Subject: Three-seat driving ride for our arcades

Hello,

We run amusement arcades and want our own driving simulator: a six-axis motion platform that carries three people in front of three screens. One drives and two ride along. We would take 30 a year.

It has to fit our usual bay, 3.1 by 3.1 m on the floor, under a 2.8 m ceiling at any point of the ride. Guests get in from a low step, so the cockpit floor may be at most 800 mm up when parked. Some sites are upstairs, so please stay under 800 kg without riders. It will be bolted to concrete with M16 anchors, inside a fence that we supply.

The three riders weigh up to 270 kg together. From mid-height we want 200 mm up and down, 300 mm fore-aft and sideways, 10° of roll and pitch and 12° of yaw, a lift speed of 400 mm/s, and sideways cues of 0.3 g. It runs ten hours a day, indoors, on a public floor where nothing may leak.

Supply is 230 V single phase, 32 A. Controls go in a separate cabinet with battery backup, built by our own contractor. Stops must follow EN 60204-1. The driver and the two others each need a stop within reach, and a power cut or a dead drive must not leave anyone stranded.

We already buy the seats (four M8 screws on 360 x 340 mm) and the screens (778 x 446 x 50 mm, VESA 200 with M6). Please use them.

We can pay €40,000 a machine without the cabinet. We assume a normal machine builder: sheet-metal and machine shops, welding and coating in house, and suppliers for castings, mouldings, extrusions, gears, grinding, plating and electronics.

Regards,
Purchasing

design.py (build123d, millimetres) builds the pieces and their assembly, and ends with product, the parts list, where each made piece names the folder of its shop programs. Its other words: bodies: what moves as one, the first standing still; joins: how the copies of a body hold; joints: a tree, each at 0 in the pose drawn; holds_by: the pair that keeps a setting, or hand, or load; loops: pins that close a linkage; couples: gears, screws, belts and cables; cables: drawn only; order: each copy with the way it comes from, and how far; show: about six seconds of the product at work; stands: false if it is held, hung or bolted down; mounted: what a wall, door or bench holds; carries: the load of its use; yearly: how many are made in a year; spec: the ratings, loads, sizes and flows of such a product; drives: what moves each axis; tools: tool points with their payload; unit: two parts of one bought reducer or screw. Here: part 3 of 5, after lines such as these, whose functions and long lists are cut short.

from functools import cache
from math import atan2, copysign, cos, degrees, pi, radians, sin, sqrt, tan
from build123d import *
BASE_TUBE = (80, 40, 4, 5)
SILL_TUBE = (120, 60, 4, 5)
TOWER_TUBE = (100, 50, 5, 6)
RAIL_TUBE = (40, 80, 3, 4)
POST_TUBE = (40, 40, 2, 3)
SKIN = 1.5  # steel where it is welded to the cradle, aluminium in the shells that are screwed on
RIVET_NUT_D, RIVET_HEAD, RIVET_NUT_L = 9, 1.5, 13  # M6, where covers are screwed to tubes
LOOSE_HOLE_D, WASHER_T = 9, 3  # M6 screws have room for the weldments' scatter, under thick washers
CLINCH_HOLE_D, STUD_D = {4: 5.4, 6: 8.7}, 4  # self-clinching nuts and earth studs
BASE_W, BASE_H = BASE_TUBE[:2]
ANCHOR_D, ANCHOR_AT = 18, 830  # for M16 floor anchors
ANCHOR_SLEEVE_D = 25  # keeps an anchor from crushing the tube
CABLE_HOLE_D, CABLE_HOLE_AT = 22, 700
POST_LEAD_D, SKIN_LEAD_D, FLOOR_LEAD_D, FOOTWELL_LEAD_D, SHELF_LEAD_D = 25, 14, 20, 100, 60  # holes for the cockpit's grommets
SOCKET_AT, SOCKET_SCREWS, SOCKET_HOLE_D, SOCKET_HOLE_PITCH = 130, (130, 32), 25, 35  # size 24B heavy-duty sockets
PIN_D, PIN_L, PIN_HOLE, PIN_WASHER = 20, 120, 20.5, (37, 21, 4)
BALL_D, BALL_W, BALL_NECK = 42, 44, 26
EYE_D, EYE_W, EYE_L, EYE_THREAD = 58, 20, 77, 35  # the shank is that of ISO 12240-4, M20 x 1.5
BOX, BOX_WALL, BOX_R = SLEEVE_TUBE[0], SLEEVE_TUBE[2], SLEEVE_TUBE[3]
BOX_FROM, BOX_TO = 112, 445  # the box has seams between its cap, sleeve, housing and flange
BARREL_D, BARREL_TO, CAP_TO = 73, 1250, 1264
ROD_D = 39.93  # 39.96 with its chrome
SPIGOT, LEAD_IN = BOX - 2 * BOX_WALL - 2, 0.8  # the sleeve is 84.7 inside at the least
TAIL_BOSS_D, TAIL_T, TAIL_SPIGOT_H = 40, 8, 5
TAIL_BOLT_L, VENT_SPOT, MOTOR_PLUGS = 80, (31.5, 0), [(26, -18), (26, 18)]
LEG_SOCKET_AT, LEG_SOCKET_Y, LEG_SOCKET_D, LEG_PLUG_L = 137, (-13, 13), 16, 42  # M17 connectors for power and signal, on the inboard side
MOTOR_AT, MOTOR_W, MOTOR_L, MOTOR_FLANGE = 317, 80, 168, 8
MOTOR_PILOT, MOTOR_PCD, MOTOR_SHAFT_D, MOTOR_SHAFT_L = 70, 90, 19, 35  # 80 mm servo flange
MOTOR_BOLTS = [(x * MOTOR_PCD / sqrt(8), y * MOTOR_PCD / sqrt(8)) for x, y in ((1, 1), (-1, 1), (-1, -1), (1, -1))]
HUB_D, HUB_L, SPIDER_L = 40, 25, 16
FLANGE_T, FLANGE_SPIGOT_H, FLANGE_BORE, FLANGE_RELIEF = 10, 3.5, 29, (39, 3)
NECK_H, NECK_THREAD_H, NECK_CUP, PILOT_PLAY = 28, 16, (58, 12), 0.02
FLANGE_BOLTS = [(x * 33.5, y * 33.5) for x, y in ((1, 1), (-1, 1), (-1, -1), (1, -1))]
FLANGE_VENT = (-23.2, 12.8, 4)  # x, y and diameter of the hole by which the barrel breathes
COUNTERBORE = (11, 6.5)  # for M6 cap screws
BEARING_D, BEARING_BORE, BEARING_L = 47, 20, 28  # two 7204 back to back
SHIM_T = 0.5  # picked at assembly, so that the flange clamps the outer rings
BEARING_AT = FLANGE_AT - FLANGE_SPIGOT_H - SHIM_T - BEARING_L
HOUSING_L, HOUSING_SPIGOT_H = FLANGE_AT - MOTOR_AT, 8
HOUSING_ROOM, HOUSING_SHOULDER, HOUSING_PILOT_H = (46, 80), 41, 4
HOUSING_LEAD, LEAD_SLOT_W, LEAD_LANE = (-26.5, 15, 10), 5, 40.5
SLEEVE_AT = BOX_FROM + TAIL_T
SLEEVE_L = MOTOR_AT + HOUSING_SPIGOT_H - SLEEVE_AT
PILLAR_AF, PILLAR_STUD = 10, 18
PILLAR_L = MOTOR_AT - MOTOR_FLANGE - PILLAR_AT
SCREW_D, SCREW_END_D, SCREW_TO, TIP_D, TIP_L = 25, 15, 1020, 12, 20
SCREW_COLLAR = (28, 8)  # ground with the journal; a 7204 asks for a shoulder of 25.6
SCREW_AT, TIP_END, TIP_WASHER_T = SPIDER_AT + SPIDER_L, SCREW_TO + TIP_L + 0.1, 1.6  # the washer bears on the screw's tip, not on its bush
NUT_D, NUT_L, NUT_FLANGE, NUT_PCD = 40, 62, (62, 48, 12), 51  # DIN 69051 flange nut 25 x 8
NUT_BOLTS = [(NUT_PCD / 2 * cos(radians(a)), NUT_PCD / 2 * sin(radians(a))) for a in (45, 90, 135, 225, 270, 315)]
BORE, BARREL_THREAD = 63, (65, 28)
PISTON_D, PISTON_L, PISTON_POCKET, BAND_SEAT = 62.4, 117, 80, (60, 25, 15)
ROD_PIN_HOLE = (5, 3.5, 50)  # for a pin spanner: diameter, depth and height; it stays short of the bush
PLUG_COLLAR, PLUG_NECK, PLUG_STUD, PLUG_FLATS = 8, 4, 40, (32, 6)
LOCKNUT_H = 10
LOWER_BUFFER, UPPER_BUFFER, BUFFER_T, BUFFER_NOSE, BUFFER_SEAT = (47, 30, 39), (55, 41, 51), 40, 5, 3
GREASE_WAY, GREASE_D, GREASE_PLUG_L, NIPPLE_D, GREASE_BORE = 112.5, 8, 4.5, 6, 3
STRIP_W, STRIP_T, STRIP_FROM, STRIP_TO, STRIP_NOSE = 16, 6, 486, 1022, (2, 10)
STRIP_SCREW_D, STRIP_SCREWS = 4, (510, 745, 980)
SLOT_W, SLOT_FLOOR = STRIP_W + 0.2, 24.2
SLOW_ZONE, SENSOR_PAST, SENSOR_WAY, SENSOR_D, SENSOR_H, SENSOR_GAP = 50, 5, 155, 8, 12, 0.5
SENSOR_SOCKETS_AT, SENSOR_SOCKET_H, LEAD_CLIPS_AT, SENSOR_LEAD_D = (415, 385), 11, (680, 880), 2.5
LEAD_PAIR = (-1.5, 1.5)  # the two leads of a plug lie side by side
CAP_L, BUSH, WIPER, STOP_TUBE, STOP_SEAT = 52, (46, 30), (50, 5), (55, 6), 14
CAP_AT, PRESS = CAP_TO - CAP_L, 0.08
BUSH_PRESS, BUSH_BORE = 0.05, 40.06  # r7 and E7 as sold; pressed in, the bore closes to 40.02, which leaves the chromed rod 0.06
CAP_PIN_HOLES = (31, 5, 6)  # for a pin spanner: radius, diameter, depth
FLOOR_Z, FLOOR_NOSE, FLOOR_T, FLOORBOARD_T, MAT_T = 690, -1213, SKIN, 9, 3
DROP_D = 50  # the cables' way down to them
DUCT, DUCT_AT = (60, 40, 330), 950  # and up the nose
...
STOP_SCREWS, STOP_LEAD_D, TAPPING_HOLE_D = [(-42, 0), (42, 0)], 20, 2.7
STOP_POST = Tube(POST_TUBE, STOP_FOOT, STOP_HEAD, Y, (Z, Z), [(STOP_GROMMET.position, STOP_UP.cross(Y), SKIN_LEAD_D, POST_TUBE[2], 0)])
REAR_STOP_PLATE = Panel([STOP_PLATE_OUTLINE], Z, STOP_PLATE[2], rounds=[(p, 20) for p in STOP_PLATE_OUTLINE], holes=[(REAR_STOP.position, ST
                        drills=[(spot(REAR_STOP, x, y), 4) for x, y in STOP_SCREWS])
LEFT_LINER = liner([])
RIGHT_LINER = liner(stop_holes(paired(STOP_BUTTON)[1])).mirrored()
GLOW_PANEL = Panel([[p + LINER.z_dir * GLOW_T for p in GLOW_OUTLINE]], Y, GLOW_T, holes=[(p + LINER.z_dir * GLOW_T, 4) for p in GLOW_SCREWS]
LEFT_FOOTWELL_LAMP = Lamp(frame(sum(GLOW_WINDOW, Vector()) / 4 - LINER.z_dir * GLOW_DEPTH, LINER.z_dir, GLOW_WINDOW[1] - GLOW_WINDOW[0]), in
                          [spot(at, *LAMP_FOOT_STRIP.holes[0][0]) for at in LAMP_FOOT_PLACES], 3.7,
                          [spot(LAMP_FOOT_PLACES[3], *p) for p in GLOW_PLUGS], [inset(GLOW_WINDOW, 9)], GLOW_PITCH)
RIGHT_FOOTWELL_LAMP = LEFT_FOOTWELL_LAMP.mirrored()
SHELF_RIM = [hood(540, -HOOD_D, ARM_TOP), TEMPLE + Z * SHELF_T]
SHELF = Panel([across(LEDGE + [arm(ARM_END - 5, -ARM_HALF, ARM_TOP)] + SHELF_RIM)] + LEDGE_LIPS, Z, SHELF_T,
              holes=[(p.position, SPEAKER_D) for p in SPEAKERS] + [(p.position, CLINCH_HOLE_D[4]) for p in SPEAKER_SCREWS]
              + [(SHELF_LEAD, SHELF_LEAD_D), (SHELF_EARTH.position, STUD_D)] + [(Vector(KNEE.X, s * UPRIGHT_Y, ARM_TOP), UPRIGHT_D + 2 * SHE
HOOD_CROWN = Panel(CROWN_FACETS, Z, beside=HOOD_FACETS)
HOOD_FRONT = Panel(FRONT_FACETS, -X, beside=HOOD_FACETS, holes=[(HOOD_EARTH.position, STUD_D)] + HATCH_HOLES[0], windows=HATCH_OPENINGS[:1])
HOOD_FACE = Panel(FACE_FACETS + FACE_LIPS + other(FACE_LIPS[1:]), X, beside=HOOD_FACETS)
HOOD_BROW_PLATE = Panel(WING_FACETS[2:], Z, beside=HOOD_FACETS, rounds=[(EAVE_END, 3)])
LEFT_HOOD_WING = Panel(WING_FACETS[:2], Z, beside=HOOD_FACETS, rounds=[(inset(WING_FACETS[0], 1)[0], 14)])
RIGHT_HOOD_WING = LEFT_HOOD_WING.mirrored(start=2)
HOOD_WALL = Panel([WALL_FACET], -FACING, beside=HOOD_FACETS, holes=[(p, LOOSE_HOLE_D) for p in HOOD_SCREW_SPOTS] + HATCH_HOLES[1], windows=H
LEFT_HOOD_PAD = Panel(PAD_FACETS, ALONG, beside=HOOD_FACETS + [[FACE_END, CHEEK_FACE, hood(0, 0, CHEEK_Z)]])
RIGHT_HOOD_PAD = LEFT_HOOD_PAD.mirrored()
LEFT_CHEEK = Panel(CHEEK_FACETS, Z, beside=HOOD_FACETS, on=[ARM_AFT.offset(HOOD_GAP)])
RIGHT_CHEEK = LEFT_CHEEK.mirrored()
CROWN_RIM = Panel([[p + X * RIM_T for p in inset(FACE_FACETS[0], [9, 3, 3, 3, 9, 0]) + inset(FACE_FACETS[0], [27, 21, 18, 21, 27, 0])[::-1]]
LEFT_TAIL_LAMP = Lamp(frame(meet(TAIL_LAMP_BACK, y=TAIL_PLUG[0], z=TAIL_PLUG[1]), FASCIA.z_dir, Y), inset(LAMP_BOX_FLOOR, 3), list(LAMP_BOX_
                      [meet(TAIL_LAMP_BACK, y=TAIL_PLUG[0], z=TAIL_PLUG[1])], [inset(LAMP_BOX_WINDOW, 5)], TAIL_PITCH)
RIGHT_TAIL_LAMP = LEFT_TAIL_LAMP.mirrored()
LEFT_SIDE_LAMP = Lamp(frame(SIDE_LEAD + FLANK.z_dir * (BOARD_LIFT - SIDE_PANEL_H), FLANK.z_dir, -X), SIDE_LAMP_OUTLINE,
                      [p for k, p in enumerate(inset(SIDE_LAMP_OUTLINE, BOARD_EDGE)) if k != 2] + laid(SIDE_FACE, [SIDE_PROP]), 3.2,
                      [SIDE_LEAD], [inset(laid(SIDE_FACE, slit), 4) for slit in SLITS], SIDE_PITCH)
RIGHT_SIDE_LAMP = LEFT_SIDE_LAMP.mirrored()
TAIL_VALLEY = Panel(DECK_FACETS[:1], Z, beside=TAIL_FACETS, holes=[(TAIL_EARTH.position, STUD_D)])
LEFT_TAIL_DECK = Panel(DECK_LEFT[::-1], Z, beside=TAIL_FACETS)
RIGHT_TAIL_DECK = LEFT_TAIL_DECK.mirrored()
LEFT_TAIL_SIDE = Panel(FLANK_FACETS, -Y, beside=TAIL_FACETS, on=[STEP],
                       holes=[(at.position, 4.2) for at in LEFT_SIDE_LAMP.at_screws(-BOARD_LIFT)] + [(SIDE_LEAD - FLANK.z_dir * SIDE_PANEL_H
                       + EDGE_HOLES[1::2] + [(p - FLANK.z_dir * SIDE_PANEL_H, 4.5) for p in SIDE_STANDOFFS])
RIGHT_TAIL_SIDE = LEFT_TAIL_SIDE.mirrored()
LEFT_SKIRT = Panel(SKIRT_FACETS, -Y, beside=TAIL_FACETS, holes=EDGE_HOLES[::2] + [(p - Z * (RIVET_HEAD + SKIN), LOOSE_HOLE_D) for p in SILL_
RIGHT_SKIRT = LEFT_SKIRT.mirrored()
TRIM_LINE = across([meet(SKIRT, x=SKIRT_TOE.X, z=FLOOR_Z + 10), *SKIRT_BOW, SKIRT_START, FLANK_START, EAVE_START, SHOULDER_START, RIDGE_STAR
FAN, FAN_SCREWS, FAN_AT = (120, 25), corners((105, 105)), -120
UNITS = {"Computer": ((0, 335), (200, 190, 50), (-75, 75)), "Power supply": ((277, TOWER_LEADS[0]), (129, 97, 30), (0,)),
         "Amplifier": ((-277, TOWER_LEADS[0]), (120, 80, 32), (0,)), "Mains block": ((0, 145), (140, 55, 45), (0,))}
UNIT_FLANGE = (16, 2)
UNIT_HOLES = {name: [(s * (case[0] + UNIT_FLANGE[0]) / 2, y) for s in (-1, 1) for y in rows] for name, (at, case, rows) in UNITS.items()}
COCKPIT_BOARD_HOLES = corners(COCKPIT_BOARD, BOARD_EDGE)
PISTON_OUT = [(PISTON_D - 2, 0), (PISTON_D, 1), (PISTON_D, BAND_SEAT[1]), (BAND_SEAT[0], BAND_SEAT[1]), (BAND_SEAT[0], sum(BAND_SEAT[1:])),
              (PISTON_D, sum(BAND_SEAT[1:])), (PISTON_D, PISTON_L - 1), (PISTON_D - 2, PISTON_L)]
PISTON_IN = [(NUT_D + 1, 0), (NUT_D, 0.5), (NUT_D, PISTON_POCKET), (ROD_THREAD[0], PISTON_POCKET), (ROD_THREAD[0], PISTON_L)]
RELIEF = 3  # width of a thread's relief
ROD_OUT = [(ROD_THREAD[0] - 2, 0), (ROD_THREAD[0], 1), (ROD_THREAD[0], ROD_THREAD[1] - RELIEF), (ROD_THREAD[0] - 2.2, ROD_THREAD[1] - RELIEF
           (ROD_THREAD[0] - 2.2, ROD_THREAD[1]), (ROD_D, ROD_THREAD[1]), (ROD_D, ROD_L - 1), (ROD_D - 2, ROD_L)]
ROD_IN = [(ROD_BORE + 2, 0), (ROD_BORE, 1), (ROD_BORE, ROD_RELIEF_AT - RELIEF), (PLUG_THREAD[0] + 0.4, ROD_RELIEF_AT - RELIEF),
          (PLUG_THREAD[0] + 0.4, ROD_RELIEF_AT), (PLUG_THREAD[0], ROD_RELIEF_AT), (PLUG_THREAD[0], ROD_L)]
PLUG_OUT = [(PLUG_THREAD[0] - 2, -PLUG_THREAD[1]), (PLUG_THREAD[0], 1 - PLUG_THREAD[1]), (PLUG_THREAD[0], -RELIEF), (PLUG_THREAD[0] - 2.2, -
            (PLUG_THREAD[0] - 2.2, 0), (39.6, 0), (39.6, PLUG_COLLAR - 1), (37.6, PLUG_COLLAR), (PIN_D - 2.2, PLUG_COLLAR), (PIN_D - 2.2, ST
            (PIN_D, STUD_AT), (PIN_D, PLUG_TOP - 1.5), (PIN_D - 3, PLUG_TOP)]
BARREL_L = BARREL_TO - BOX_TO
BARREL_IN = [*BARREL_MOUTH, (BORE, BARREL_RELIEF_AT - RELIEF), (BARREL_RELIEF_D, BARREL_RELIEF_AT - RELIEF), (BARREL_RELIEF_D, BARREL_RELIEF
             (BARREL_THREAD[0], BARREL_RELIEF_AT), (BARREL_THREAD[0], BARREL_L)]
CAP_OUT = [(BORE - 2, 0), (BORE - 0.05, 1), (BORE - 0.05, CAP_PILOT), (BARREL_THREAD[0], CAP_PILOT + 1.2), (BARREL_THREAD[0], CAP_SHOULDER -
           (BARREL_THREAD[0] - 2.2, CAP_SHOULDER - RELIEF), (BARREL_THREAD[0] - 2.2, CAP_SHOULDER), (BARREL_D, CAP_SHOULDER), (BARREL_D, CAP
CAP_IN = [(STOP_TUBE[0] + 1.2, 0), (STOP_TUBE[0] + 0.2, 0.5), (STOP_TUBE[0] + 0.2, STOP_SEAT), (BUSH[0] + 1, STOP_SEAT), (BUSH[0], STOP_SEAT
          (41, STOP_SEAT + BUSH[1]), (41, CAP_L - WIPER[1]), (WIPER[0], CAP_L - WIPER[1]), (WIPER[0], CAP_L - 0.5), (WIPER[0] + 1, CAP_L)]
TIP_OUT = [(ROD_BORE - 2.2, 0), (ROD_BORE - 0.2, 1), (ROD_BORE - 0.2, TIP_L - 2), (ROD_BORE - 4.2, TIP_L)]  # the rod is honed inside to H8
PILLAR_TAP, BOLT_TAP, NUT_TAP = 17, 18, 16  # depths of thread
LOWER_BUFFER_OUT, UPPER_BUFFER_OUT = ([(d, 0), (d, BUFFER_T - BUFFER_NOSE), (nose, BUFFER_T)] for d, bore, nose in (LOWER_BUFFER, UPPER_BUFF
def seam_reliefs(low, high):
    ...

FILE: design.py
def make_tail_cap():
    boss = EYE_L - BOX_FROM
    with BuildPart() as cap:
        with BuildSketch():
            RectangleRounded(BOX, BOX, BOX_R)
        extrude(amount=TAIL_T)
        with BuildSketch(Plane.XY.offset(TAIL_T)):
            RectangleRounded(SPIGOT, SPIGOT, BOX_R)
        extrude(amount=TAIL_SPIGOT_H)
        chamfer(cap.edges().group_by(Axis.Z)[-1], LEAD_IN)
        add(rods(TAIL_BOSS_D, boss, 0))
        top = TAIL_T + TAIL_SPIGOT_H
        add(seam_reliefs(TAIL_T, top), mode=Mode.SUBTRACT)
        add(rods(21, boss, top) + rods(6.6, 0, top, MOTOR_BOLTS) + rods(COUNTERBORE[0], 0, COUNTERBORE[1], MOTOR_BOLTS), mode=Mode.SUBTRACT)
        add(rods(12, 0, top, [VENT_SPOT]), mode=Mode.SUBTRACT)  # M12 x 1.5
    return cap.part


def make_motor_sleeve():
    with BuildPart() as sleeve:
        with BuildSketch():
            RectangleRounded(BOX, BOX, BOX_R)
            RectangleRounded(BOX - 2 * BOX_WALL, BOX - 2 * BOX_WALL, BOX_R - BOX_WALL, mode=Mode.SUBTRACT)
        extrude(amount=SLEEVE_L)
        with Locations([Pos(0, 0, -SLEEVE_AT) * at for at in LEG_SOCKETS]):
            Cylinder(LEG_SOCKET_D / 2, 3 * BOX_WALL, mode=Mode.SUBTRACT)
    return sleeve.part


def make_pillar():
    with BuildPart() as pillar:
        with BuildSketch():
            RegularPolygon(PILLAR_AF / 2, 6, major_radius=False)
        extrude(amount=PILLAR_L)
        add(turned([(4.6, PILLAR_L), (4.6, PILLAR_L + 2), (6, PILLAR_L + 2), (6, PILLAR_L + PILLAR_STUD - 0.7), (4.6, PILLAR_L + PILLAR_STUD)]))
        add(drilled(6, 0, PILLAR_TAP, [(0, 0)], 5, 3), mode=Mode.SUBTRACT)
    return pillar.part


LEAD_SLOT = [HOUSING_LEAD[:2], (-LEAD_LANE, HOUSING_LEAD[1] + 7), (-LEAD_LANE, BOX / 2)]


def make_bearing_housing():
    seat = BEARING_AT - MOTOR_AT
    with BuildPart() as housing:
        with BuildSketch():
            RectangleRounded(SPIGOT, SPIGOT, BOX_R)
        extrude(amount=HOUSING_SPIGOT_H)
        chamfer(housing.edges().group_by(Axis.Z)[0], LEAD_IN)
        add(seam_reliefs(0, HOUSING_SPIGOT_H), mode=Mode.SUBTRACT)
        with BuildSketch(Plane.XY.offset(HOUSING_SPIGOT_H)):
            RectangleRounded(BOX, BOX, BOX_R)
        extrude(amount=HOUSING_L - HOUSING_SPIGOT_H)
        add(turned([(MOTOR_PILOT + 1, 0), (MOTOR_PILOT, 0.5), (MOTOR_PILOT, HOUSING_PILOT_H), (HOUSING_ROOM[0], HOUSING_PILOT_H), HOUSING_ROOM, (HOUSING_SHOULDER, HOUSING_ROOM[1]),
                    (HOUSING_SHOULDER, seat), (BEARING_D, seat), (BEARING_D, HOUSING_L - 0.5), (BEARING_D + 1, HOUSING_L)]), mode=Mode.SUBTRACT)
        add(drilled(6, 0, BOLT_TAP, MOTOR_BOLTS, 5, 3) + drilled(6, HOUSING_L, -BOLT_TAP, FLANGE_BOLTS, 5, 3), mode=Mode.SUBTRACT)
        add(rods(HOUSING_LEAD[2], 0, HOUSING_L, [HOUSING_LEAD[:2]]), mode=Mode.SUBTRACT)
        with Locations([Pos(0, 0, -MOTOR_AT) * at for at in SENSOR_SOCKETS]):
            Cylinder(SENSOR_D / 2, BOX + 2 * HOUSING_LEAD[0], mode=Mode.SUBTRACT)  # M8 x 1
        with BuildSketch():  # the sensor lead's way past the motor
            for a, b in zip(LEAD_SLOT, LEAD_SLOT[1:]):
                SlotCenterPoint((Vector(a) + Vector(b)) / 2, b, LEAD_SLOT_W)
        extrude(amount=HOUSING_SPIGOT_H, mode=Mode.SUBTRACT)
    return housing.part


FLANGE_PILOT_D, FLANGE_SPIGOT_D, BUFFER_SEAT_D = BORE - PILOT_PLAY, BEARING_D - PILOT_PLAY, LOWER_BUFFER[0] + 0.2
NECK_TOP, NECK_PILOT_AT = FLANGE_T + NECK_H, FLANGE_T + NECK_THREAD_H
NECK_OUT = [(BARREL_THREAD[0] - 2.2, FLANGE_T), (BARREL_THREAD[0] - 2.2, FLANGE_T + RELIEF), (BARREL_THREAD[0], FLANGE_T + RELIEF), (BARREL_THREAD[0], NECK_PILOT_AT - 1.2),
            (FLANGE_PILOT_D, NECK_PILOT_AT), (FLANGE_PILOT_D, NECK_TOP - LEAD_IN), (FLANGE_PILOT_D - 2 * LEAD_IN, NECK_TOP)]


def make_barrel_flange():
    low, cup = -FLANGE_SPIGOT_H, NECK_TOP - NECK_CUP[1]
    with BuildPart() as flange:
        with BuildSketch():
            RectangleRounded(BOX, BOX, BOX_R)
        extrude(amount=FLANGE_T)
        add(turned(NECK_OUT))
        add(rods(FLANGE_SPIGOT_D, low, 0))
        chamfer(flange.edges().group_by(Axis.Z)[0], LEAD_IN)
        add(rods(FLANGE_BORE, low, cup) + rods(FLANGE_RELIEF[0], low, low + FLANGE_RELIEF[1]), mode=Mode.SUBTRACT)
        add(rods(NECK_CUP[0], cup, NECK_TOP) + rods(BUFFER_SEAT_D, cup - BUFFER_SEAT, cup), mode=Mode.SUBTRACT)
        add(rods(6.6, 0, FLANGE_T, FLANGE_BOLTS) + rods(COUNTERBORE[0], FLANGE_T - COUNTERBORE[1], FLANGE_T, FLANGE_BOLTS), mode=Mode.SUBTRACT)
        add(rods(FLANGE_VENT[2], 0, cup, [FLANGE_VENT[:2]]), mode=Mode.SUBTRACT)
    return flange.part


def countersink(d):
    """The seat of an ISO 10642 screw in the barrel's wall, from the top of its head."""
    hole, head = d + 0.5, 2.25 * d
    return turned([(hole, -8), (hole, (hole - head) / 2), (head + 4, 2)])


def make_barrel():
    own = Pos(0, 0, -BOX_TO)
    with BuildPart() as barrel:
        add(turned([(BARREL_D, 0), (BARREL_D, BARREL_L)], BARREL_IN))  # honed cylinder tube
        add(copies(countersink(STRIP_SCREW_D), [own * at for at in STRIP_SCREW_HEADS]), mode=Mode.SUBTRACT)
        with Locations(own * GREASE_PORT):
            Cylinder(GREASE_D / 2, BARREL_D / 4, mode=Mode.SUBTRACT)  # M8 x 1
        with Locations([own * at for at in SENSORS]):
            Cylinder(SENSOR_D / 2, BARREL_D / 4, mode=Mode.SUBTRACT)  # M8 x 1
    return barrel.part


def make_key_strip():
    half, (taper, nose), length = STRIP_W / 2, STRIP_NOSE, STRIP_TO - STRIP_FROM
    with BuildPart() as strip:
        with BuildSketch(Plane.YZ):
            Polygon((taper - half, 0), (half - taper, 0), (half, nose), (half, length), (-half, length), (-half, nose), align=None)
            with Locations([(0, s - STRIP_FROM) for s in STRIP_SCREWS]):
                Circle(STRIP_SCREW_D / 2, mode=Mode.SUBTRACT)  # M4
        extrude(amount=STRIP_T)
    return strip.part


def make_piston():
    with BuildPart() as piston:
        add(turned(PISTON_OUT, PISTON_IN))
        with Locations((-SLOT_FLOOR, 0, 0)):
            Box(10, SLOT_W, PISTON_L, align=(Align.MAX, Align.CENTER, Align.MIN), mode=Mode.SUBTRACT)
        add(drilled(6, 0, NUT_TAP, NUT_BOLTS, 5, 3), mode=Mode.SUBTRACT)
    return piston.part


def make_rod():
    d, depth, height = ROD_PIN_HOLE
    with BuildPart() as rod:
        add(turned(ROD_OUT, ROD_IN))
        add(copies(*drilled(d, ROD_D / 2, -depth, [(0, 0)]), [frame(Z * height, X, Y)]), mode=Mode.SUBTRACT)
    return rod.part


def make_rod_plug():
    width, height = PLUG_FLATS
    with BuildPart() as plug:
        add(turned(PLUG_OUT))
        with Locations([(0, side * width, PLUG_COLLAR - height) for side in (-1, 1)]):
            Box(width, width, height, align=UP, mode=Mode.SUBTRACT)  # flats for a spanner
    return plug.part


def make_front_cap():
    r, d, depth = CAP_PIN_HOLES
    with BuildPart() as cap:
        add(turned(CAP_OUT, CAP_IN))
        add(drilled(d, CAP_L, -depth, [(r, 0), (-r, 0)]), mode=Mode.SUBTRACT)
    return cap.part


def make_stop_tube():
    return ring(STOP_TUBE[0], STOP_TUBE[0] - 2 * STOP_TUBE[1], STOP_TUBE_L)


def make_tip_bush():
    return turned(TIP_OUT, [(TIP_D, 0), (TIP_D, TIP_L)])


def make_lower_buffer():
    return turned(LOWER_BUFFER_OUT, [(LOWER_BUFFER[1], 0), (LOWER_BUFFER[1], BUFFER_T)])


def make_upper_buffer():
    return turned(UPPER_BUFFER_OUT, [(UPPER_BUFFER[1], 0), (UPPER_BUFFER[1], BUFFER_T)])


# ---------------------------------------------------------------- pieces of the legs, bought
def make_rod_end():
    with BuildPart() as eye:
        with BuildSketch(Plane.YZ):
            Circle(EYE_D / 2)
        extrude(amount=EYE_W / 2, both=True)
        chamfer(eye.edges().filter_by(GeomType.CIRCLE), 1.5)
        add(turned([(18, 22), (34, 38), (34, EYE_L - 12), (40, EYE_L - 9), (40, EYE_L - 1), (38, EYE_L)]))
        Sphere(BALL_D / 2 + 0.02, mode=Mode.SUBTRACT)
        add(rods(PIN_D, EYE_L - EYE_THREAD, EYE_L), mode=Mode.SUBTRACT)
    return eye.part


def make_rod_end_ball():
    with BuildPart() as ball:
        Sphere(BALL_D / 2)
        Cylinder(BALL_NECK / 2, BALL_W)
        Cylinder(PIN_D / 2 + 0.01, BALL_W, mode=Mode.SUBTRACT)
    return ball.part


ROTOR = [(12, 8 - MOTOR_L), (12, 12 - MOTOR_L), (34, 12 - MOTOR_L), (34, 15 - MOTOR_L), (15, 15 - MOTOR_L), (15, -132), (56, -132), (56, -126), (20, -126),
         (20, -106), (42, -106), (42, -24), (20, -24), (20, 2)]  # encoder disc, brake disc, magnets


def make_servo_motor():
    with BuildPart() as motor:
        with BuildSketch():
            Rectangle(MOTOR_W, MOTOR_W)
            Circle(52, mode=Mode.INTERSECT)
        extrude(amount=-MOTOR_L)
        with BuildSketch(Plane.XY.offset(-MOTOR_FLANGE)):
            with Locations([(x * 1.1, y * 1.1) for x, y in MOTOR_BOLTS]):
                RectangleRounded(21, 21, 7)
        extrude(amount=-MOTOR_L, mode=Mode.SUBTRACT)
        add(rods(MOTOR_PILOT - 0.03, 0, 3))
        add(rods(14, -MOTOR_L - 12, -MOTOR_L, MOTOR_PLUGS))  # keyed plugs for power and encoder
        add(rods(6.6, -MOTOR_FLANGE, 0, MOTOR_BOLTS), mode=Mode.SUBTRACT)
        room = [(d + (0.06 if d < 30 else 1), z + (-0.3 if k in (0, 1, 2, 5, 6, 9, 10) else 0.3)) for k, (d, z) in enumerate(ROTOR[:-1])]
        add(turned(room + [(20.06, 3)]), mode=Mode.SUBTRACT)
    return motor.part


def keyway(width, floor, low, high):
    """A round-ended keyway on the +x side."""
    with BuildPart() as slot:
        with BuildSketch(Plane.YZ.offset(floor)):
            with Locations((0, (low + high) / 2)):
                SlotOverall(high - low, width, rotation=90)
        extrude(amount=width)
    return slot.part


KEY_L = 20
MOTOR_KEY, SCREW_KEY = (6, MOTOR_SHAFT_D / 2 - 3.5), (5, SCREW_END_D / 2 - 3)  # DIN 6885: width, and the keyway's floor


def make_motor_shaft():
    with BuildPart() as shaft:
        add(turned(ROTOR + [(MOTOR_SHAFT_D, 2), (MOTOR_SHAFT_D, MOTOR_SHAFT_L - 1), (MOTOR_SHAFT_D - 2, MOTOR_SHAFT_L)]))
        add(keyway(*MOTOR_KEY, MOTOR_SHAFT_L - 2.5 - KEY_L, MOTOR_SHAFT_L - 2.5), mode=Mode.SUBTRACT)
    return shaft.part


def make_motor_key():
    return keyway(MOTOR_KEY[0], 0, -KEY_L / 2, KEY_L / 2)


def make_screw_key():
    return keyway(SCREW_KEY[0], 0, -KEY_L / 2, KEY_L / 2)


def sectors(angles, low, high):
    """Jaws or lobes of the coupling, each 30 degrees wide."""
    wedge = Solid.revolve(Face(Wire.make_polygon([(10.5, 0, low), (HUB_D / 2, 0, low), (HUB_D / 2, 0, high), (10.5, 0, high)])), 30, Axis.Z)
    return [wedge.moved(Rot(0, 0, a - 15)) for a in angles]


def coupling_hub(bore, key, first_jaw):
    with BuildPart() as hub:
        add(ring(HUB_D, bore, HUB_L, -HUB_L))
        add(sectors(range(first_jaw, 360, 120), 0, SPIDER_L - 2))
        Box(sum(key) + 0.2, key[0], HUB_L, align=(Align.MIN, Align.CENTER, Align.MAX), mode=Mode.SUBTRACT)
        with Locations(Pos(0, 0, -HUB_L / 2) * Rot(0, 90, 0)):
            Cylinder(2.5, HUB_D / 2, align=UP, mode=Mode.SUBTRACT)
    return hub.part


def make_motor_hub():
    return coupling_hub(MOTOR_SHAFT_D, MOTOR_KEY, 0)


def make_screw_hub():
    return coupling_hub(SCREW_END_D, SCREW_KEY, 60)


def make_spider():
    with BuildPart() as spider:
        add(ring(21, 10, SPIDER_L))
        add(sectors(range(30, 360, 60), 0, SPIDER_L))
    return spider.part


RACES = [(33, 0), (33, 3), (38, 4.5), (38, 9.5), (33, 11), (33, 17), (38, 18.5), (38, 23.5), (33, 25), (33, BEARING_L)]


def make_bearing_outer():
    return turned([(BEARING_D - 2, 0), (BEARING_D, 1), (BEARING_D, BEARING_L - 1), (BEARING_D - 2, BEARING_L)], [(d + 0.1, z) for d, z in RACES])


def make_bearing_inner():
    return turned(RACES, [(BEARING_BORE, 0), (BEARING_BORE, BEARING_L)])


def make_bearing_shim():
    return ring(BEARING_D - 0.1, 37, SHIM_T)


BEARING_NUT_H = 9


def make_bearing_nut():
    with BuildPart() as nut:
        add(ring(32, BEARING_BORE, BEARING_NUT_H))
        with PolarLocations(16, 4, 45):
            Box(4, 4, BEARING_NUT_H, align=UP, mode=Mode.SUBTRACT)
    return nut.part


def make_ball_screw():
    neck, shoulder, tip = SCREW_AT + HUB_L + 1, BEARING_AT + BEARING_L, TIP_END
    with BuildPart() as screw:
        add(turned([(SCREW_END_D - 2, SCREW_AT), (SCREW_END_D, SCREW_AT + 1), (SCREW_END_D, neck), (BEARING_BORE - 2, neck), (BEARING_BORE, neck + 1),
                    (BEARING_BORE, shoulder), (SCREW_D, shoulder), (SCREW_D, SCREW_TO), (TIP_D - 0.05, SCREW_TO), (TIP_D - 0.05, tip)]))
        add(rods(SCREW_COLLAR[0], shoulder, shoulder + SCREW_COLLAR[1]))
        add(keyway(*SCREW_KEY, SCREW_AT + 2.5, SCREW_AT + 2.5 + KEY_L), mode=Mode.SUBTRACT)
        add(rods(8, tip - 18, tip), mode=Mode.SUBTRACT)
    return screw.part


def make_ball_nut():
    d, flats, t = NUT_FLANGE
    with BuildPart() as nut:
        with BuildSketch():
            Circle(d / 2)
            Rectangle(flats, d, mode=Mode.INTERSECT)
        extrude(amount=t)
        add(rods(NUT_D - 0.03, t, NUT_L))
        add(rods(SCREW_D + 0.1, 0, NUT_L) + rods(6.6, 0, t, NUT_BOLTS), mode=Mode.SUBTRACT)
        grease_way = turned([(GREASE_BORE, 0), (GREASE_BORE, (d - NIPPLE_D) / 2), (NIPPLE_D, d / 2)])
        add(radial(GREASE_WAY, 0, t / 2) * grease_way, mode=Mode.SUBTRACT)
    return nut.part


def make_guide_band():
    with BuildPart() as band:
        add(ring(BORE - 0.15, BAND_SEAT[0], BAND_SEAT[2] - 0.2, 0.1))
        Box(BORE, SLOT_W + 2, BAND_SEAT[2], align=(Align.MAX, Align.CENTER, Align.MIN), mode=Mode.SUBTRACT)
    return band.part


def make_guide_bush():
    return ring(BUSH[0] + BUSH_PRESS, BUSH_BORE, BUSH[1])


def make_wiper_case():
    return ring(WIPER[0] + PRESS, WIPER[0] - 2, WIPER[1])


def make_wiper_lip():
    return turned([(WIPER[0] - 2, 0), (WIPER[0] - 2, WIPER[1]), (45, WIPER[1]), (42.5, WIPER[1] + 2)], [(43, 0), (43, WIPER[1] - 2), (ROD_D - 1, WIPER[1] + 1), (ROD_D - 1, WIPER[1] + 2)])


def fitting(outside, flats, height, bore=0):
    """A round fitting that seats on a hexagon at z = 0."""
    with BuildPart() as body:
        add(turned(outside))
        with BuildSketch():
            RegularPolygon(flats / 2, 6, major_radius=False)
        extrude(amount=height)
        if bore:
            add(rods(bore, outside[0][1], outside[-1][1]), mode=Mode.SUBTRACT)
    return body.part


SENSOR_FACE = (PISTON_D - BARREL_D) / 2 + SENSOR_GAP
LEG_SOCKET_NOSE = (17, 3, 13)  # its thread, from and to


def make_limit_sensor():  # the slow-down sensors are alike
    return fitting([(SENSOR_D, SENSOR_FACE), (SENSOR_D, SENSOR_H)], 13, 4)


def make_sensor_socket():
    return fitting([(SENSOR_D, -7), (SENSOR_D, SENSOR_SOCKET_H)], 11, 3)


def make_lead_clip():
    with BuildPart() as clip:
        with Locations((0, 0, 2)):
            Box(16, 10, 6)
        with Locations([(0, y, 3) for y in LEAD_PAIR]):
            Cylinder(SENSOR_LEAD_D / 2, 16, rotation=(0, 90, 0), mode=Mode.SUBTRACT)
            Box(16, SENSOR_LEAD_D - 1, 2, align=UP, mode=Mode.SUBTRACT)
        with Locations((0, 0, -BARREL_D / 2)):
            Cylinder(BARREL_D / 2, 16, rotation=(0, 90, 0), mode=Mode.SUBTRACT)
    return clip.part


def make_leg_socket():
    d, low, high = LEG_SOCKET_NOSE
    return fitting([(LEG_SOCKET_D, -8), (LEG_SOCKET_D, low), (d, low), (d, high)], 20, low)


def make_socket_nut():
    return hex_nut(LEG_SOCKET_D, 19, 4)


def make_leg_plug():
    d, low, high = LEG_SOCKET_NOSE
    return turned([(22, low), (22, 18), (19, 18), (19, LEG_PLUG_L - 6), (12, LEG_PLUG_L)], [(d, low), (d, high + 1), (0, high + 1), (0, LEG_PLUG_L)])


def make_bundle_gland():
    with BuildPart() as gland:
        add(fitting([(GLAND_D, -GLAND_THREAD), (GLAND_D, 5), (26, 5), (26, GLAND_SEAT), (29, GLAND_SEAT), (29, GLAND_L - 2), (26, GLAND_L)], 27, 5, BUNDLE_D + 0.4))
        add(rods(CONDUIT_D + 0.4, GLAND_SEAT, GLAND_L), mode=Mode.SUBTRACT)
    return gland.part


def make_head_plug():
    return screw(GLAND_D, 6, [(GLAND_D, 0), (24, 0), (24, 2.5), (22, 3.5)], (8, 4))


def make_conduit_clamp():  # the screws that draw band and saddle shut are left out
    with BuildPart() as clamp:
        with BuildSketch():
            Circle(BARREL_D / 2 + 1.5)
            Rectangle(CONDUIT_OUT, 16, align=(Align.MIN, Align.CENTER))
            Circle(BARREL_D / 2, mode=Mode.SUBTRACT)
            with Locations((CONDUIT_OUT, 0)):
                Circle(CONDUIT_D / 2 + 4)
                Circle(CONDUIT_D / 2 + 0.2, mode=Mode.SUBTRACT)
        extrude(amount=CLAMP_W / 2, both=True)
    return clamp.part


def make_breather():
    return turned([(12, -8), (12, 0), (16, 0), (16, 4), (13, 6)], [(5, -8), (5, 3), (0, 3), (0, 6)])


def grommet(hole, wall):
    return turned([(hole - 1, -wall - 2.5), (hole + 1.5, -wall), (hole, -wall), (hole, 0), (hole + 5, 0), (hole + 4, 2)], [(hole - 4, -wall - 2.5), (hole - 4, 2)])


def make_grommet():
    return grommet(CABLE_HOLE_D, BASE_TUBE[2])


def make_socket_grommet():
    return grommet(SOCKET_HOLE_D, BASE_TUBE[2])


def make_post_grommet():
    return grommet(POST_LEAD_D, TOWER_TUBE[2])


def make_skin_grommet():
    return grommet(SKIN_LEAD_D, SKIN)


def make_stop_grommet():
    return grommet(SKIN_LEAD_D, POST_TUBE[2])


def make_floor_grommet():
    return grommet(FLOOR_LEAD_D, FLOOR_T)


def make_footwell_grommet():
    return grommet(FOOTWELL_LEAD_D, FLOOR_T)


def make_shelf_grommet():
    return grommet(SHELF_LEAD_D, SHELF_T)


def make_drop_grommet():
    return grommet(DROP_D, SILL_TUBE[2])


def make_cable_duct():
    w, d, length = DUCT
    with BuildPart() as duct:
        with BuildSketch():
            RectangleRounded(d, w, 2)
            Rectangle(d - 3, w - 3, mode=Mode.SUBTRACT)
        extrude(amount=length)
    return duct.part


def make_hood_seal():
    outer = across(SHELF_RIM)
    with BuildPart() as seal:
        with BuildSketch():
            Polygon(*[(p.X, p.Y) for p in outer + inset(outer, [SEAL[0]] * 3 + [0])[::-1]], align=None)
        extrude(amount=SEAL[1], dir=Z)
    return seal.part


def make_screen_seal():
    with BuildPart() as seal:
        Box(SCREEN_W, SEAL[1], SEAL[0], align=(Align.CENTER, Align.MIN, Align.MAX))
    return seal.part


def make_edge_trim():
    sheets = [panel.place * folded(panel) for panel in (LEFT_SKIRT, LEFT_TAIL_SIDE, LEFT_TAIL_DECK, TAIL_VALLEY, RIGHT_TAIL_DECK, RIGHT_TAIL_SIDE, RIGHT_SKIRT)]
    with BuildPart() as trim:
        for a, b in zip(TRIM_LINE, TRIM_LINE[1:]):
            add(Solid.make_cylinder(TRIM_D / 2, (b - a).length, Plane(a, z_dir=b - a)))
        with Locations(TRIM_LINE[1:-1]):
            Sphere(TRIM_D / 2 + 0.2)
        add(sheets, mode=Mode.SUBTRACT)
    return trim.part


def tube_plug(w, h, wall, r):
    with BuildPart() as plug:
        with BuildSketch():
            RectangleRounded(w - 0.4, h - 0.4, r)
        extrude(amount=3)
        with BuildSketch():
            RectangleRounded(w - 2 * wall + 0.04, h - 2 * wall + 0.04, r - wall + 0.02)
            Rectangle(w - 2 * wall - 4, h - 2 * wall - 4, mode=Mode.SUBTRACT)
        extrude(amount=-12)
    return plug.part


def make_tower_plug():
    return tube_plug(*TOWER_TUBE)


def make_rail_plug():
    return tube_plug(*RAIL_TUBE)


# ---------------------------------------------------------------- screws and nuts
def screw(d, length, head, socket=None):
    """A screw from its head's outline; socket: across flats, and depth."""
    with BuildPart() as body:
        add(turned([(d * 0.85, -length), (d, d * 0.075 - length)] + head))
        if socket:
            with BuildSketch(Plane.XY.offset(head[-1][1])):
                RegularPolygon(socket[0] / 2, 6, major_radius=False)
            extrude(amount=-socket[1], mode=Mode.SUBTRACT)
    return body.part


def cap_screw(d, length):
    head, key = {6: (10, 5), 8: (13, 6), 20: (30, 17)}[d]
    return screw(d, length, [(d, 0), (head, 0), (head, d * 0.9), (head - d / 5, d)], (key, d * 0.55))


def button_screw(d, length):
    head, key = {4: (7.6, 2.5), 6: (10.5, 4), 8: (14, 5)}[d]
    return screw(d, length, [(d, 0), (head, 0), (head, d * 0.08), (head * 0.85, d * 0.28), (key * 1.3, d * 0.55)], (key, d * 0.35))


def hex_nut(d, flats, height, collar=0):
    with BuildPart() as nut:
        with BuildSketch():
            RegularPolygon(flats / 2, 6, major_radius=False)
        extrude(amount=height)
        if collar:
            add(turned([(flats - 2, height), (flats - 6, height + collar)]))
        add(rods(d, 0, height + collar), mode=Mode.SUBTRACT)
    return nut.part


def make_joint_bolt():
    return cap_screw(PIN_D, PIN_L)

def make_joint_washer():
    d, bore, t = PIN_WASHER
    return turned([(d, 0), (d, t - 1), (d - 2, t)], [(bore, 0), (bore, t - 2), (bore + 4, t)])  # the chamfer clears the fillet under the bolt's head


def make_joint_nut():
    return hex_nut(PIN_D, 30, 18, 6)


def make_locknut():
    return hex_nut(PIN_D, 30, LOCKNUT_H)


def make_tail_bolt():
    return cap_screw(PIN_D, TAIL_BOLT_L)


def make_leg_screw():
    return cap_screw(6, 20)


def make_nut_screw():
    return button_screw(6, 25)


def make_tip_screw():
    return button_screw(8, 16)


def make_tip_washer():
    return ring(16, 8.4, TIP_WASHER_T)


def make_strip_screw():
    return screw(4, 10, [(4, -2.48), (8.96, 0)], (2.5, 1.6))


def make_set_screw():
    return screw(5, 8, [(5, 0)], (2.5, 2.3))


def make_grease_plug():
    return screw(GREASE_D, GREASE_PLUG_L, [(GREASE_D, 0), (12, 0), (12, 2.5), (11, 3)], (4, 3))


def make_seat_screw():
    return cap_screw(8, 16)


def make_cover_screw():
    return button_screw(6, 16)


def make_large_washer():
    return ring(17, 6.4, WASHER_T)


def rivet_nut(longer=0):  # the bulge behind the wall is left out
    end, mouth = -RIVET_NUT_L - longer, -5 - longer
    return turned([(RIVET_NUT_D - 1, end), (RIVET_NUT_D, end + 0.5), (RIVET_NUT_D, -RIVET_HEAD), (13, -RIVET_HEAD), (13, 0)],
                  [(6, end), (6, mouth), (7, mouth), (7, 0)])


def make_rivet_nut():
    return rivet_nut()


def make_long_rivet_nut():
    return rivet_nut(1)


def make_pedal_screw():
    return button_screw(6, 10)


def make_head_plate_screw():
    return button_screw(6, 25)


def make_small_screw():
    return button_screw(4, 10)


def make_short_screw():
    return button_screw(4, 6)


def make_board_screw():
    return screw(3, 6, [(3, 0), (5.6, 0), (5.6, 1), (3.2, 2.4)], (2, 1.3))


def make_tapping_screw():
    return screw(3.5, 9.5, [(3.5, 0), (6.6, 0), (6.6, 1.6), (4.5, 2.9)], (2.2, 1.5))


def clinch_nut(d, body, height):
    return turned([(CLINCH_HOLE_D[d], -0.9), (CLINCH_HOLE_D[d], 0), (body, 0), (body, height)], [(d, -0.9), (d, height)])


def make_clinch_nut():
    return clinch_nut(6, 11, 4)


def make_small_clinch_nut():
    return clinch_nut(4, 7.9, 2)


TERMINAL_T, TERMINAL_END = 0.8, (15, 0, 2)


def make_earth_stud():
    return turned([(STUD_D, 0), (STUD_D, 9.5), (STUD_D - 0.9, 10)])


def make_earth_nut():
    return hex_nut(STUD_D, 7, 3.2)


def make_earth_terminal():
    with BuildPart() as terminal:
        with BuildSketch():
            Circle(4.3)
            Rectangle(9, 3, align=(Align.MIN, Align.CENTER))
            Circle(2.15, mode=Mode.SUBTRACT)
        extrude(amount=TERMINAL_T)
        with Locations(Pos(TERMINAL_END) * Rot(0, -90, 0)):
            Cylinder(1.9, 8, align=UP)
    return terminal.part


def make_board_standoff():
    return ring(4.2, 3, BOARD_LIFT + SKIN)


def make_panel_standoff():
    return ring(7.1, 4, SIDE_PANEL_H)


# ---------------------------------------------------------------- seats, screens and electrics, bought
def pad(rows, at, full=3.5):
    """An upholstered pad lofted along the z of `at` through rows (z, half width, back, front, the back's dish, the front's dish). Both ends are rounded."""
    wires, low, high = [], rows[0][0], rows[-1][0]
    for k in range(19):
        f = -cos(pi * (k + 0.6) / 19.2)
        z = low + (high - low) * (f + 1) / 2
        a, b = next(pair for pair in zip(rows, rows[1:]) if z <= pair[1][0])
        half, back, front, *dishes = [p + (q - p) * (z - a[0]) / (b[0] - a[0]) for p, q in zip(a[1:], b[1:])]
        depth = (front - back) / 2
        end = min(z - low, high - z, abs(depth)) / abs(depth)
        swell = sqrt(1 - (1 - end) ** 2)
        points = []
        for j in range(36):
            v, w = [copysign(abs(c) ** (2 / full), c) for c in (cos(2 * pi * (j + 0.5) / 36), sin(2 * pi * (j + 0.5) / 36))]
            hollow = copysign(dishes[w > 0] * max(0, 1 - (v / 0.85) ** (4 if w > 0 else 14)), depth * w)  # a rolled border frames the back's sunk panel
            points.append(at.from_local_coords((back + depth + (depth * w - hollow) * swell, v * (half - abs(depth) * (1 - swell) * 0.8), z)))
        wires.append(Wire([Edge.make_spline(points, periodic=True, parameters=list(range(37)))]))
    return Solid.make_loft(wires)


SEAT_CUSHION = [(-258, 225, 95, 220, 0, 12), (-170, 240, 16, 215, 0, 30), (40, 243, 14, 178, 0, 35), (262, 225, 16, 140, 0, 12)]
SEAT_BACK = [(150, 228, 262, 140, 0, 15), (195, 233, 267, 130, 4, 30), (225, 237, 270, 123, 26, 40), (300, 246, 278, 106, 26, 65), (480, 232, 302, 180, 26, 40),
             (625, 216, 325, 229, 22, 16), (655, 212, 329, 239, 4, 11), (695, 208, 335, 252, 0, 4)]
SEAT_HEAD = [(712, 96, 352, 222, 0, 0), (790, 112, 358, 222, 0, 0), (862, 98, 358, 250, 0, 0)]
# The steel under the upholstery, and the belt's buckle
SEAT_PAN, BACK_STAY, HEAD_POST, BUCKLE = (400, 390, 100), [(180, 90), (288, 640)], (292, 50), (170, 222, 130)


def seat_steel():
    (x, z), (u, w) = BACK_STAY
    with BuildPart() as steel:
        with BuildSketch():
            RectangleRounded(*SEAT_PAN[:2], 25)
        extrude(amount=SEAT_PAN[2])
        add([Solid.make_cylinder(12, Vector(u - x, 0, w - z).length, Plane((x, s * 150, z), z_dir=(u - x, 0, w - z))) for s in (-1, 1)])
        with Locations((u, 0, w)):
            Box(28, 330, 24)
        add(rods(12, w, 790, [(HEAD_POST[0], s * HEAD_POST[1]) for s in (-1, 1)]))
        with Locations(BUCKLE):
            Box(45, 60, 70)
    return steel.part


def make_seat_frame():
    with BuildPart() as seat:
        add(seat_steel())
        with BuildSketch():
            RectangleRounded(SEAT_PAN[0] - 4, SEAT_PAN[1] - 4, 23)
        extrude(amount=SEAT_PAN[2] - 2, mode=Mode.SUBTRACT)
        with Locations([(0, s * (SEAT_PAN[1] / 2 - 21), 0) for s in (-1, 1)]):
            Box(SEAT_PAN[0] - 16, 28, 10, align=UP)
            Box(SEAT_PAN[0] - 60, 40, 10, align=UP)
        add(rods(8, 0, 10, SEAT_BOLTS), mode=Mode.SUBTRACT)
    return seat.part


def upholstery(*shape):
    with BuildPart() as foam:
        add(pad(*shape))
        add(seat_steel(), mode=Mode.SUBTRACT)
    return foam.part


def make_seat_cushion():
    return upholstery(SEAT_CUSHION, Plane((0, 0, 0), x_dir=Z, z_dir=X))


def make_seat_back():
    return upholstery(SEAT_BACK, Plane.XY)


def make_headrest():
    return upholstery(SEAT_HEAD, Plane.XY, 2.8)


PANEL_T, PANEL_ROOM = 6, 1.2


def make_screen_case():
    with BuildPart() as case:
        Box(SCREEN_W, SCREEN_H, 22, align=(Align.CENTER, Align.CENTER, Align.MAX))
        with BuildSketch(Plane.XY.offset(-22)):
            RectangleRounded(560, 340, 40)
        extrude(amount=22 - SCREEN_D, taper=35)
        Box(SCREEN_W - 2 * BEZEL, SCREEN_H - 2 * BEZEL, PANEL_T + 1, align=(Align.CENTER, Align.CENTER, Align.MAX), mode=Mode.SUBTRACT)
        add(rods(6, -SCREEN_D, 14 - SCREEN_D, VESA_SPOTS), mode=Mode.SUBTRACT)
    return case.part


def make_screen_panel():
    with BuildPart() as panel:
        with Locations((0, 0, -1)):
            Box(SCREEN_W - 2 * (BEZEL + PANEL_ROOM), SCREEN_H - 2 * (BEZEL + PANEL_ROOM), PANEL_T, align=(Align.CENTER, Align.CENTER, Align.MAX))
    return panel.part


def unit(name):
    case, (flange, t) = UNITS[name][1], UNIT_FLANGE
    with BuildPart() as box:
        with BuildSketch():
            RectangleRounded(*case[:2], 5)
        extrude(amount=case[2])
        with Locations((0, 0, case[2])):
            with GridLocations(10, 0, int(case[0] // 14), 1):
                Box(4, case[1] - 24, 4, mode=Mode.SUBTRACT)
        Box(case[0] + 2 * flange, case[1] - 10, t, align=UP)
        add(rods(4.5, 0, t, UNIT_HOLES[name]), mode=Mode.SUBTRACT)
    return box.part


def make_computer():
    return unit("Computer")


def make_power_supply():
    return unit("Power supply")


def make_amplifier():
    return unit("Amplifier")


def make_mains_block():
    return unit("Mains block")


def make_speaker():
    with BuildPart() as speaker:
        with BuildSketch():
            Circle(51)
            SlotOverall(SPEAKER_PCD + 14, 16, rotation=90)
        extrude(amount=2)
        add(turned([(92, 2), (52, 28), (60, 28), (60, 44)]))
        add(turned([(84, 0), (26, 22)]), mode=Mode.SUBTRACT)
        add(rods(4, 0, 2, [(0, s * SPEAKER_PCD / 2) for s in (-1, 1)]), mode=Mode.SUBTRACT)
    return speaker.part


def make_stop_button():
    with BuildPart() as button:
        with BuildSketch():
            SlotOverall(98, 16)
        extrude(amount=3)
        with BuildSketch():
            RectangleRounded(68, 68, 8)
        extrude(amount=42)
        add(turned([(28, 42), (28, 54), (40, 54), (40, 62), (26, 68)]))
        add(rods(4.2, 0, 3, STOP_SCREWS), mode=Mode.SUBTRACT)
    return button.part


def make_nose_light():
    with BuildPart() as light:
        Box(*NOSE_LIGHT, align=UP)
    return light.part


def make_socket():
    with BuildPart() as socket:
        with BuildSketch():
            RectangleRounded(140, 43, 4)
        extrude(amount=4)
        with BuildSketch():
            RectangleRounded(118, 38, 5)
        extrude(amount=29)
        with Locations((0, 0, 17)):
            Box(108, 28, 12, align=UP, mode=Mode.SUBTRACT)
        Box(108, 33, 10, align=UP, mode=Mode.SUBTRACT)
        add(rods(4.5, 0, 4, corners(SOCKET_SCREWS)), mode=Mode.SUBTRACT)
    return socket.part


def make_fan():  # the blades are left out
    side, t = FAN
    with BuildPart() as fan:
        with BuildSketch():
            RectangleRounded(side, side, 5)
            Circle(side / 2 - 2, mode=Mode.SUBTRACT)
        extrude(amount=t)
        Cylinder(22, t - 2, align=UP)
        with PolarLocations(0, 2, 0, 180):
            Box(side - 2, 4, 3, align=UP)
        add(rods(4, 0, t, FAN_SCREWS), mode=Mode.SUBTRACT)
    return fan.part


def make_stick_base():  # the gaiter is left out
    """Its gate is a wedge, whose flanks stop the stick."""
    with BuildPart() as base:
        with BuildSketch():
            RectangleRounded(STICK_FLANGE[0], STICK_FLANGE[0], 6)
        extrude(amount=STICK_FLANGE[1])
        add(turned([(STICK_BODY[0] - 2, -STICK_BODY[1]), (STICK_BODY[0], 1 - STICK_BODY[1]), (STICK_BODY[0], 0)]))
        flank = [(STICK_SHAFT / 2 / cos(radians(STICK_SWING)) + rise * tan(radians(STICK_SWING)), STICK_PIVOT + rise) for rise in (STICK_FLANGE[1] - STICK_PIVOT, 3)]
        flank.append((flank[1][0], STICK_PIVOT - STICK_SHAFT))
        with BuildSketch(Plane.YZ):
            Polygon(*flank[::-1], *[(-y, z) for y, z in flank], align=None)
            with Locations((0, STICK_PIVOT)):
                Circle(3, mode=Mode.SUBTRACT)
        extrude(amount=STICK_SHAFT / 2 + 0.2, both=True, mode=Mode.SUBTRACT)
        add(rods(4.5, 0, STICK_FLANGE[1], corners(STICK_SCREWS)), mode=Mode.SUBTRACT)
    return base.part


def make_stick():
    with BuildPart() as stick:
        with BuildSketch(Plane.YZ):
            SlotCenterPoint((0, 20), (0, 40), STICK_SHAFT)
            Circle(3.05, mode=Mode.SUBTRACT)
        extrude(amount=STICK_SHAFT / 2, both=True)
        add(turned([(24, 38), (44, 44), (44, 48), (28, 54), (34, 100), (32, 135), (36, 150), (32, 160), (18, 165)]))
    return stick.part


def make_pedal_base():
    with BuildPart() as base:
        with BuildSketch():
            RectangleRounded(PEDAL_SCREWS[0] + 24, PEDAL_SCREWS[1] + 24, 8)
        extrude(amount=4)
        with Locations([(x + s * 14.2, PEDAL_PIVOT[0], 4) for x in PEDAL_SPOTS for s in (-1, 1)]):
            Box(4, 30, PEDAL_PIVOT[1] + 8, align=UP)
        with Locations([Pos(x, *PEDAL_PIVOT) * Rot(0, 90, 0) for x in PEDAL_SPOTS]):
            Cylinder(4, 30)
        add(rods(16, 4, 12.9, [(x, 25) for x in PEDAL_SPOTS]))  # spring and load cell
        add(rods(6.6, 0, 4, corners(PEDAL_SCREWS)), mode=Mode.SUBTRACT)
    return base.part


def make_pedal():
    with BuildPart() as pedal:
        with BuildSketch(Plane.YZ):
            SlotCenterPoint((65, 18), (130, 36), 20)
            Circle(4.05, mode=Mode.SUBTRACT)
        extrude(amount=12, both=True)
        with BuildSketch(Plane.XY.offset(44)):
            with Locations((0, 135)):
                RectangleRounded(62, 90, 12)
        extrude(amount=5)
    return pedal.part


# ---------------------------------------------------------------- boards
def lamp_board(lamp):
    with BuildPart() as plate:
        with BuildSketch():
            Polygon(*lamp.outline, align=None)
        extrude(amount=BOARD_T, dir=Z)
        add(rods(lamp.hole, 0, BOARD_T, lamp.screws), mode=Mode.SUBTRACT)
    return plate.part


def make_left_tail_lamp_board():
    return lamp_board(LEFT_TAIL_LAMP)


def make_right_tail_lamp_board():
    return lamp_board(RIGHT_TAIL_LAMP)


def make_left_side_lamp_board():
    return lamp_board(LEFT_SIDE_LAMP)


def make_right_side_lamp_board():
    return lamp_board(RIGHT_SIDE_LAMP)


def make_left_footwell_lamp_board():
    return lamp_board(LEFT_FOOTWELL_LAMP)


def make_right_footwell_lamp_board():
    return lamp_board(RIGHT_FOOTWELL_LAMP)


def make_cockpit_board():
    with BuildPart() as plate:
        Box(*COCKPIT_BOARD, BOARD_T, align=UP)
        add(rods(3.2, 0, BOARD_T, COCKPIT_BOARD_HOLES), mode=Mode.SUBTRACT)
    return plate.part


# ---------------------------------------------------------------- tubes and sheets
def make_anchor_sleeve():
    return ring(ANCHOR_SLEEVE_D, ANCHOR_D, BASE_H)


def make_arm_tread():
    """The arm's top skin, with chevron slots that are cut before it is rolled."""
    (bend,), own = ARM_TREAD.hinges, ARM_TREAD.plane.to_local_coords
    level, middle = TREAD_LINE[0][0] - ARM_KNEE - bend["back"], KNEE_R - ARM_SKIN / 2

    def point(aft, s, lift):
        turn = min(max(s - level, 0) / middle, bend["angle"])
        past = s - level - turn * middle
        return own(arm(ARM_KNEE + bend["back"] - (middle + lift) * sin(turn) - past * cos(turn), aft, ARM_TOP - KNEE_R + (middle + lift) * cos(turn) - past * sin(turn)))

    with BuildPart() as tread:
        add(folded(ARM_TREAD))
        slots = []
        for k in range(CHEVRONS):
            stations = [(a + (b - a) * j / 4, s + (t - s) * j / 4) for (a, s), (b, t) in zip(chevron(k), chevron(k)[1:]) for j in range(4)] + chevron(k)[-1:]
            if not level - CHEVRON_RISE - CHEVRON_W < stations[0][1] < level + middle * bend["angle"]:
                stations = chevron(k)
            slots.append(Solid.make_loft([Wire.make_polygon([point(aft, s + ds, lift * ARM_SKIN) for ds, lift in ((0, -1), (CHEVRON_W, -1), (CHEVRON_W, 1), (0, 1))])
                                          for aft, s in stations], ruled=True))
        add(slots, mode=Mode.SUBTRACT)
    return tread.part


def make_base_short_side():
    return sawn(BASE_SHORT_SIDE)


def make_base_long_side():
    return sawn(BASE_LONG_SIDE)


def make_base_socket_side():
    return sawn(BASE_SOCKET_SIDE)


def make_long_spoke():
    return sawn(LONG_SPOKE)


def make_short_spoke():
    return sawn(SHORT_SPOKE)


def make_cross_bar():
    return sawn(CROSS_BAR)


def make_hub_plate():
    return folded(HUB_PLATE)


def make_foot_pad():
    return folded(FOOT_PAD)


def make_foot_lug():
    return folded(FOOT_LUG)


def make_nose_rail():
    return sawn(NOSE_RAIL)


def make_arm_rail():
    return sawn(ARM_RAIL)


def make_left_sill():
    return sawn(LEFT_SILL)


def make_right_sill():
    return sawn(RIGHT_SILL)


def make_rear_member():
    return sawn(REAR_MEMBER)


def make_nose_member():
    return sawn(NOSE_MEMBER)


def make_footwell_member():
    return sawn(FOOTWELL_MEMBER)


def make_arm_member():
    return sawn(ARM_MEMBER)


def make_cross_member():
    return sawn(CROSS_MEMBER)


def make_stringer():
    return sawn(STRINGER)


def make_tower_post():
    return sawn(TOWER_POST)


def make_tower_beam():
    return sawn(TOWER_BEAM)


def make_knee_plate():
    return folded(KNEE_PLATE)


def make_left_brace():
    return sawn(LEFT_BRACE)


def make_right_brace():
    return sawn(RIGHT_BRACE)


def make_tower_tie():
    return sawn(TOWER_TIE)


def make_tail_head_plate():
    return folded(TAIL_HEAD_PLATE)


def make_head_lug():
    return folded(HEAD_LUG)


def make_arm_under_skin():
    return folded(ARM_UNDER_SKIN)


def make_arm_rear_plate():
    return folded(ARM_REAR_PLATE)


def make_arm_front_plate():
    return folded(ARM_FRONT_PLATE)


def make_arm_head_plate():
    return folded(ARM_HEAD_PLATE)


def make_root_diaphragm():
    return folded(ROOT_DIAPHRAGM)


def make_crook_diaphragm():
    return folded(CROOK_DIAPHRAGM)


def make_mitre_plate():
    return folded(MITRE_PLATE)


def make_stop_post():
    return sawn(STOP_POST)


def make_stop_plate():
    return folded(REAR_STOP_PLATE)


def make_shelf_collar():
    return ring(COLLAR, UPRIGHT_D + 2 * COLLAR_PLAY, SHELF_T)


def make_centre_rail():
    return sawn(CENTRE_RAIL)


def make_side_rail():
    return sawn(SIDE_RAIL)


def make_rail_prop():
    return sawn(RAIL_PROP)


def make_upright():
    """A round tube that sweeps aft at its foot."""
    with BuildPart() as tube:
        with BuildLine() as path:
            Line((UPRIGHT_TOP, 0), (0, 0))
            bend = JernArc((0, 0), (-1, 0), UPRIGHT_R, -UPRIGHT_BEND)
            Line(bend @ 1, bend @ 1 + (bend % 1) * UPRIGHT_TAIL)
        with BuildSketch(Plane.YZ.offset(UPRIGHT_TOP)):
            Circle(UPRIGHT_D / 2)
            Circle(UPRIGHT_D / 2 - UPRIGHT_WALL, mode=Mode.SUBTRACT)
        sweep(path=path.wire())
        split(bisect_by=Plane.YZ.offset(UPRIGHT_SOLE))
    return tube.part


def make_upright_cap():
    with BuildPart() as cap:
        with BuildSketch():
            Circle(UPRIGHT_CAP[0] / 2)
            with Locations((-UPRIGHT_VENT[0], 0)):
                Circle(UPRIGHT_VENT[1] / 2, mode=Mode.SUBTRACT)
        extrude(amount=UPRIGHT_CAP[1])
    return cap.part


def make_stick_post():
    return sawn(STICK_POST)


def make_stick_plate():
    return folded(STICK_PLATE)


def make_screen_bracket():
    return folded(SCREEN_BRACKET)


def make_pedal_plate():
    return folded(PEDAL_PLATE)


def make_floor():
    return folded(FLOOR)


def make_mat():
    return folded(MAT)


def make_plinth():
    return folded(PLINTH_BOX)


def make_left_nose_side():
    return folded(LEFT_NOSE_SIDE)


def make_right_nose_side():
    return folded(RIGHT_NOSE_SIDE)


def make_nose_front():
    return folded(NOSE_FRONT)


def make_left_liner():
    return folded(LEFT_LINER)


def make_right_liner():
    return folded(RIGHT_LINER)


def make_shelf():
    return folded(SHELF)


def make_footwell_panel():
    return folded(GLOW_PANEL)


def make_hood_crown():
    return folded(HOOD_CROWN)


def make_hood_front():
    return folded(HOOD_FRONT)


def make_hood_face():
    return folded(HOOD_FACE)


def make_left_hood_wing():
    return folded(LEFT_HOOD_WING)


def make_right_hood_wing():
    return folded(RIGHT_HOOD_WING)


def make_hood_brow():
    return folded(HOOD_BROW_PLATE)


def make_hood_wall():
    return folded(HOOD_WALL)


def make_left_hood_pad():
    return folded(LEFT_HOOD_PAD)

def make_right_hood_pad():
    return folded(RIGHT_HOOD_PAD)


def make_left_cheek():
    return folded(LEFT_CHEEK)


def make_right_cheek():
    return folded(RIGHT_CHEEK)


def make_crown_rim():
    return folded(CROWN_RIM)


def make_tail_valley():
    return folded(TAIL_VALLEY)
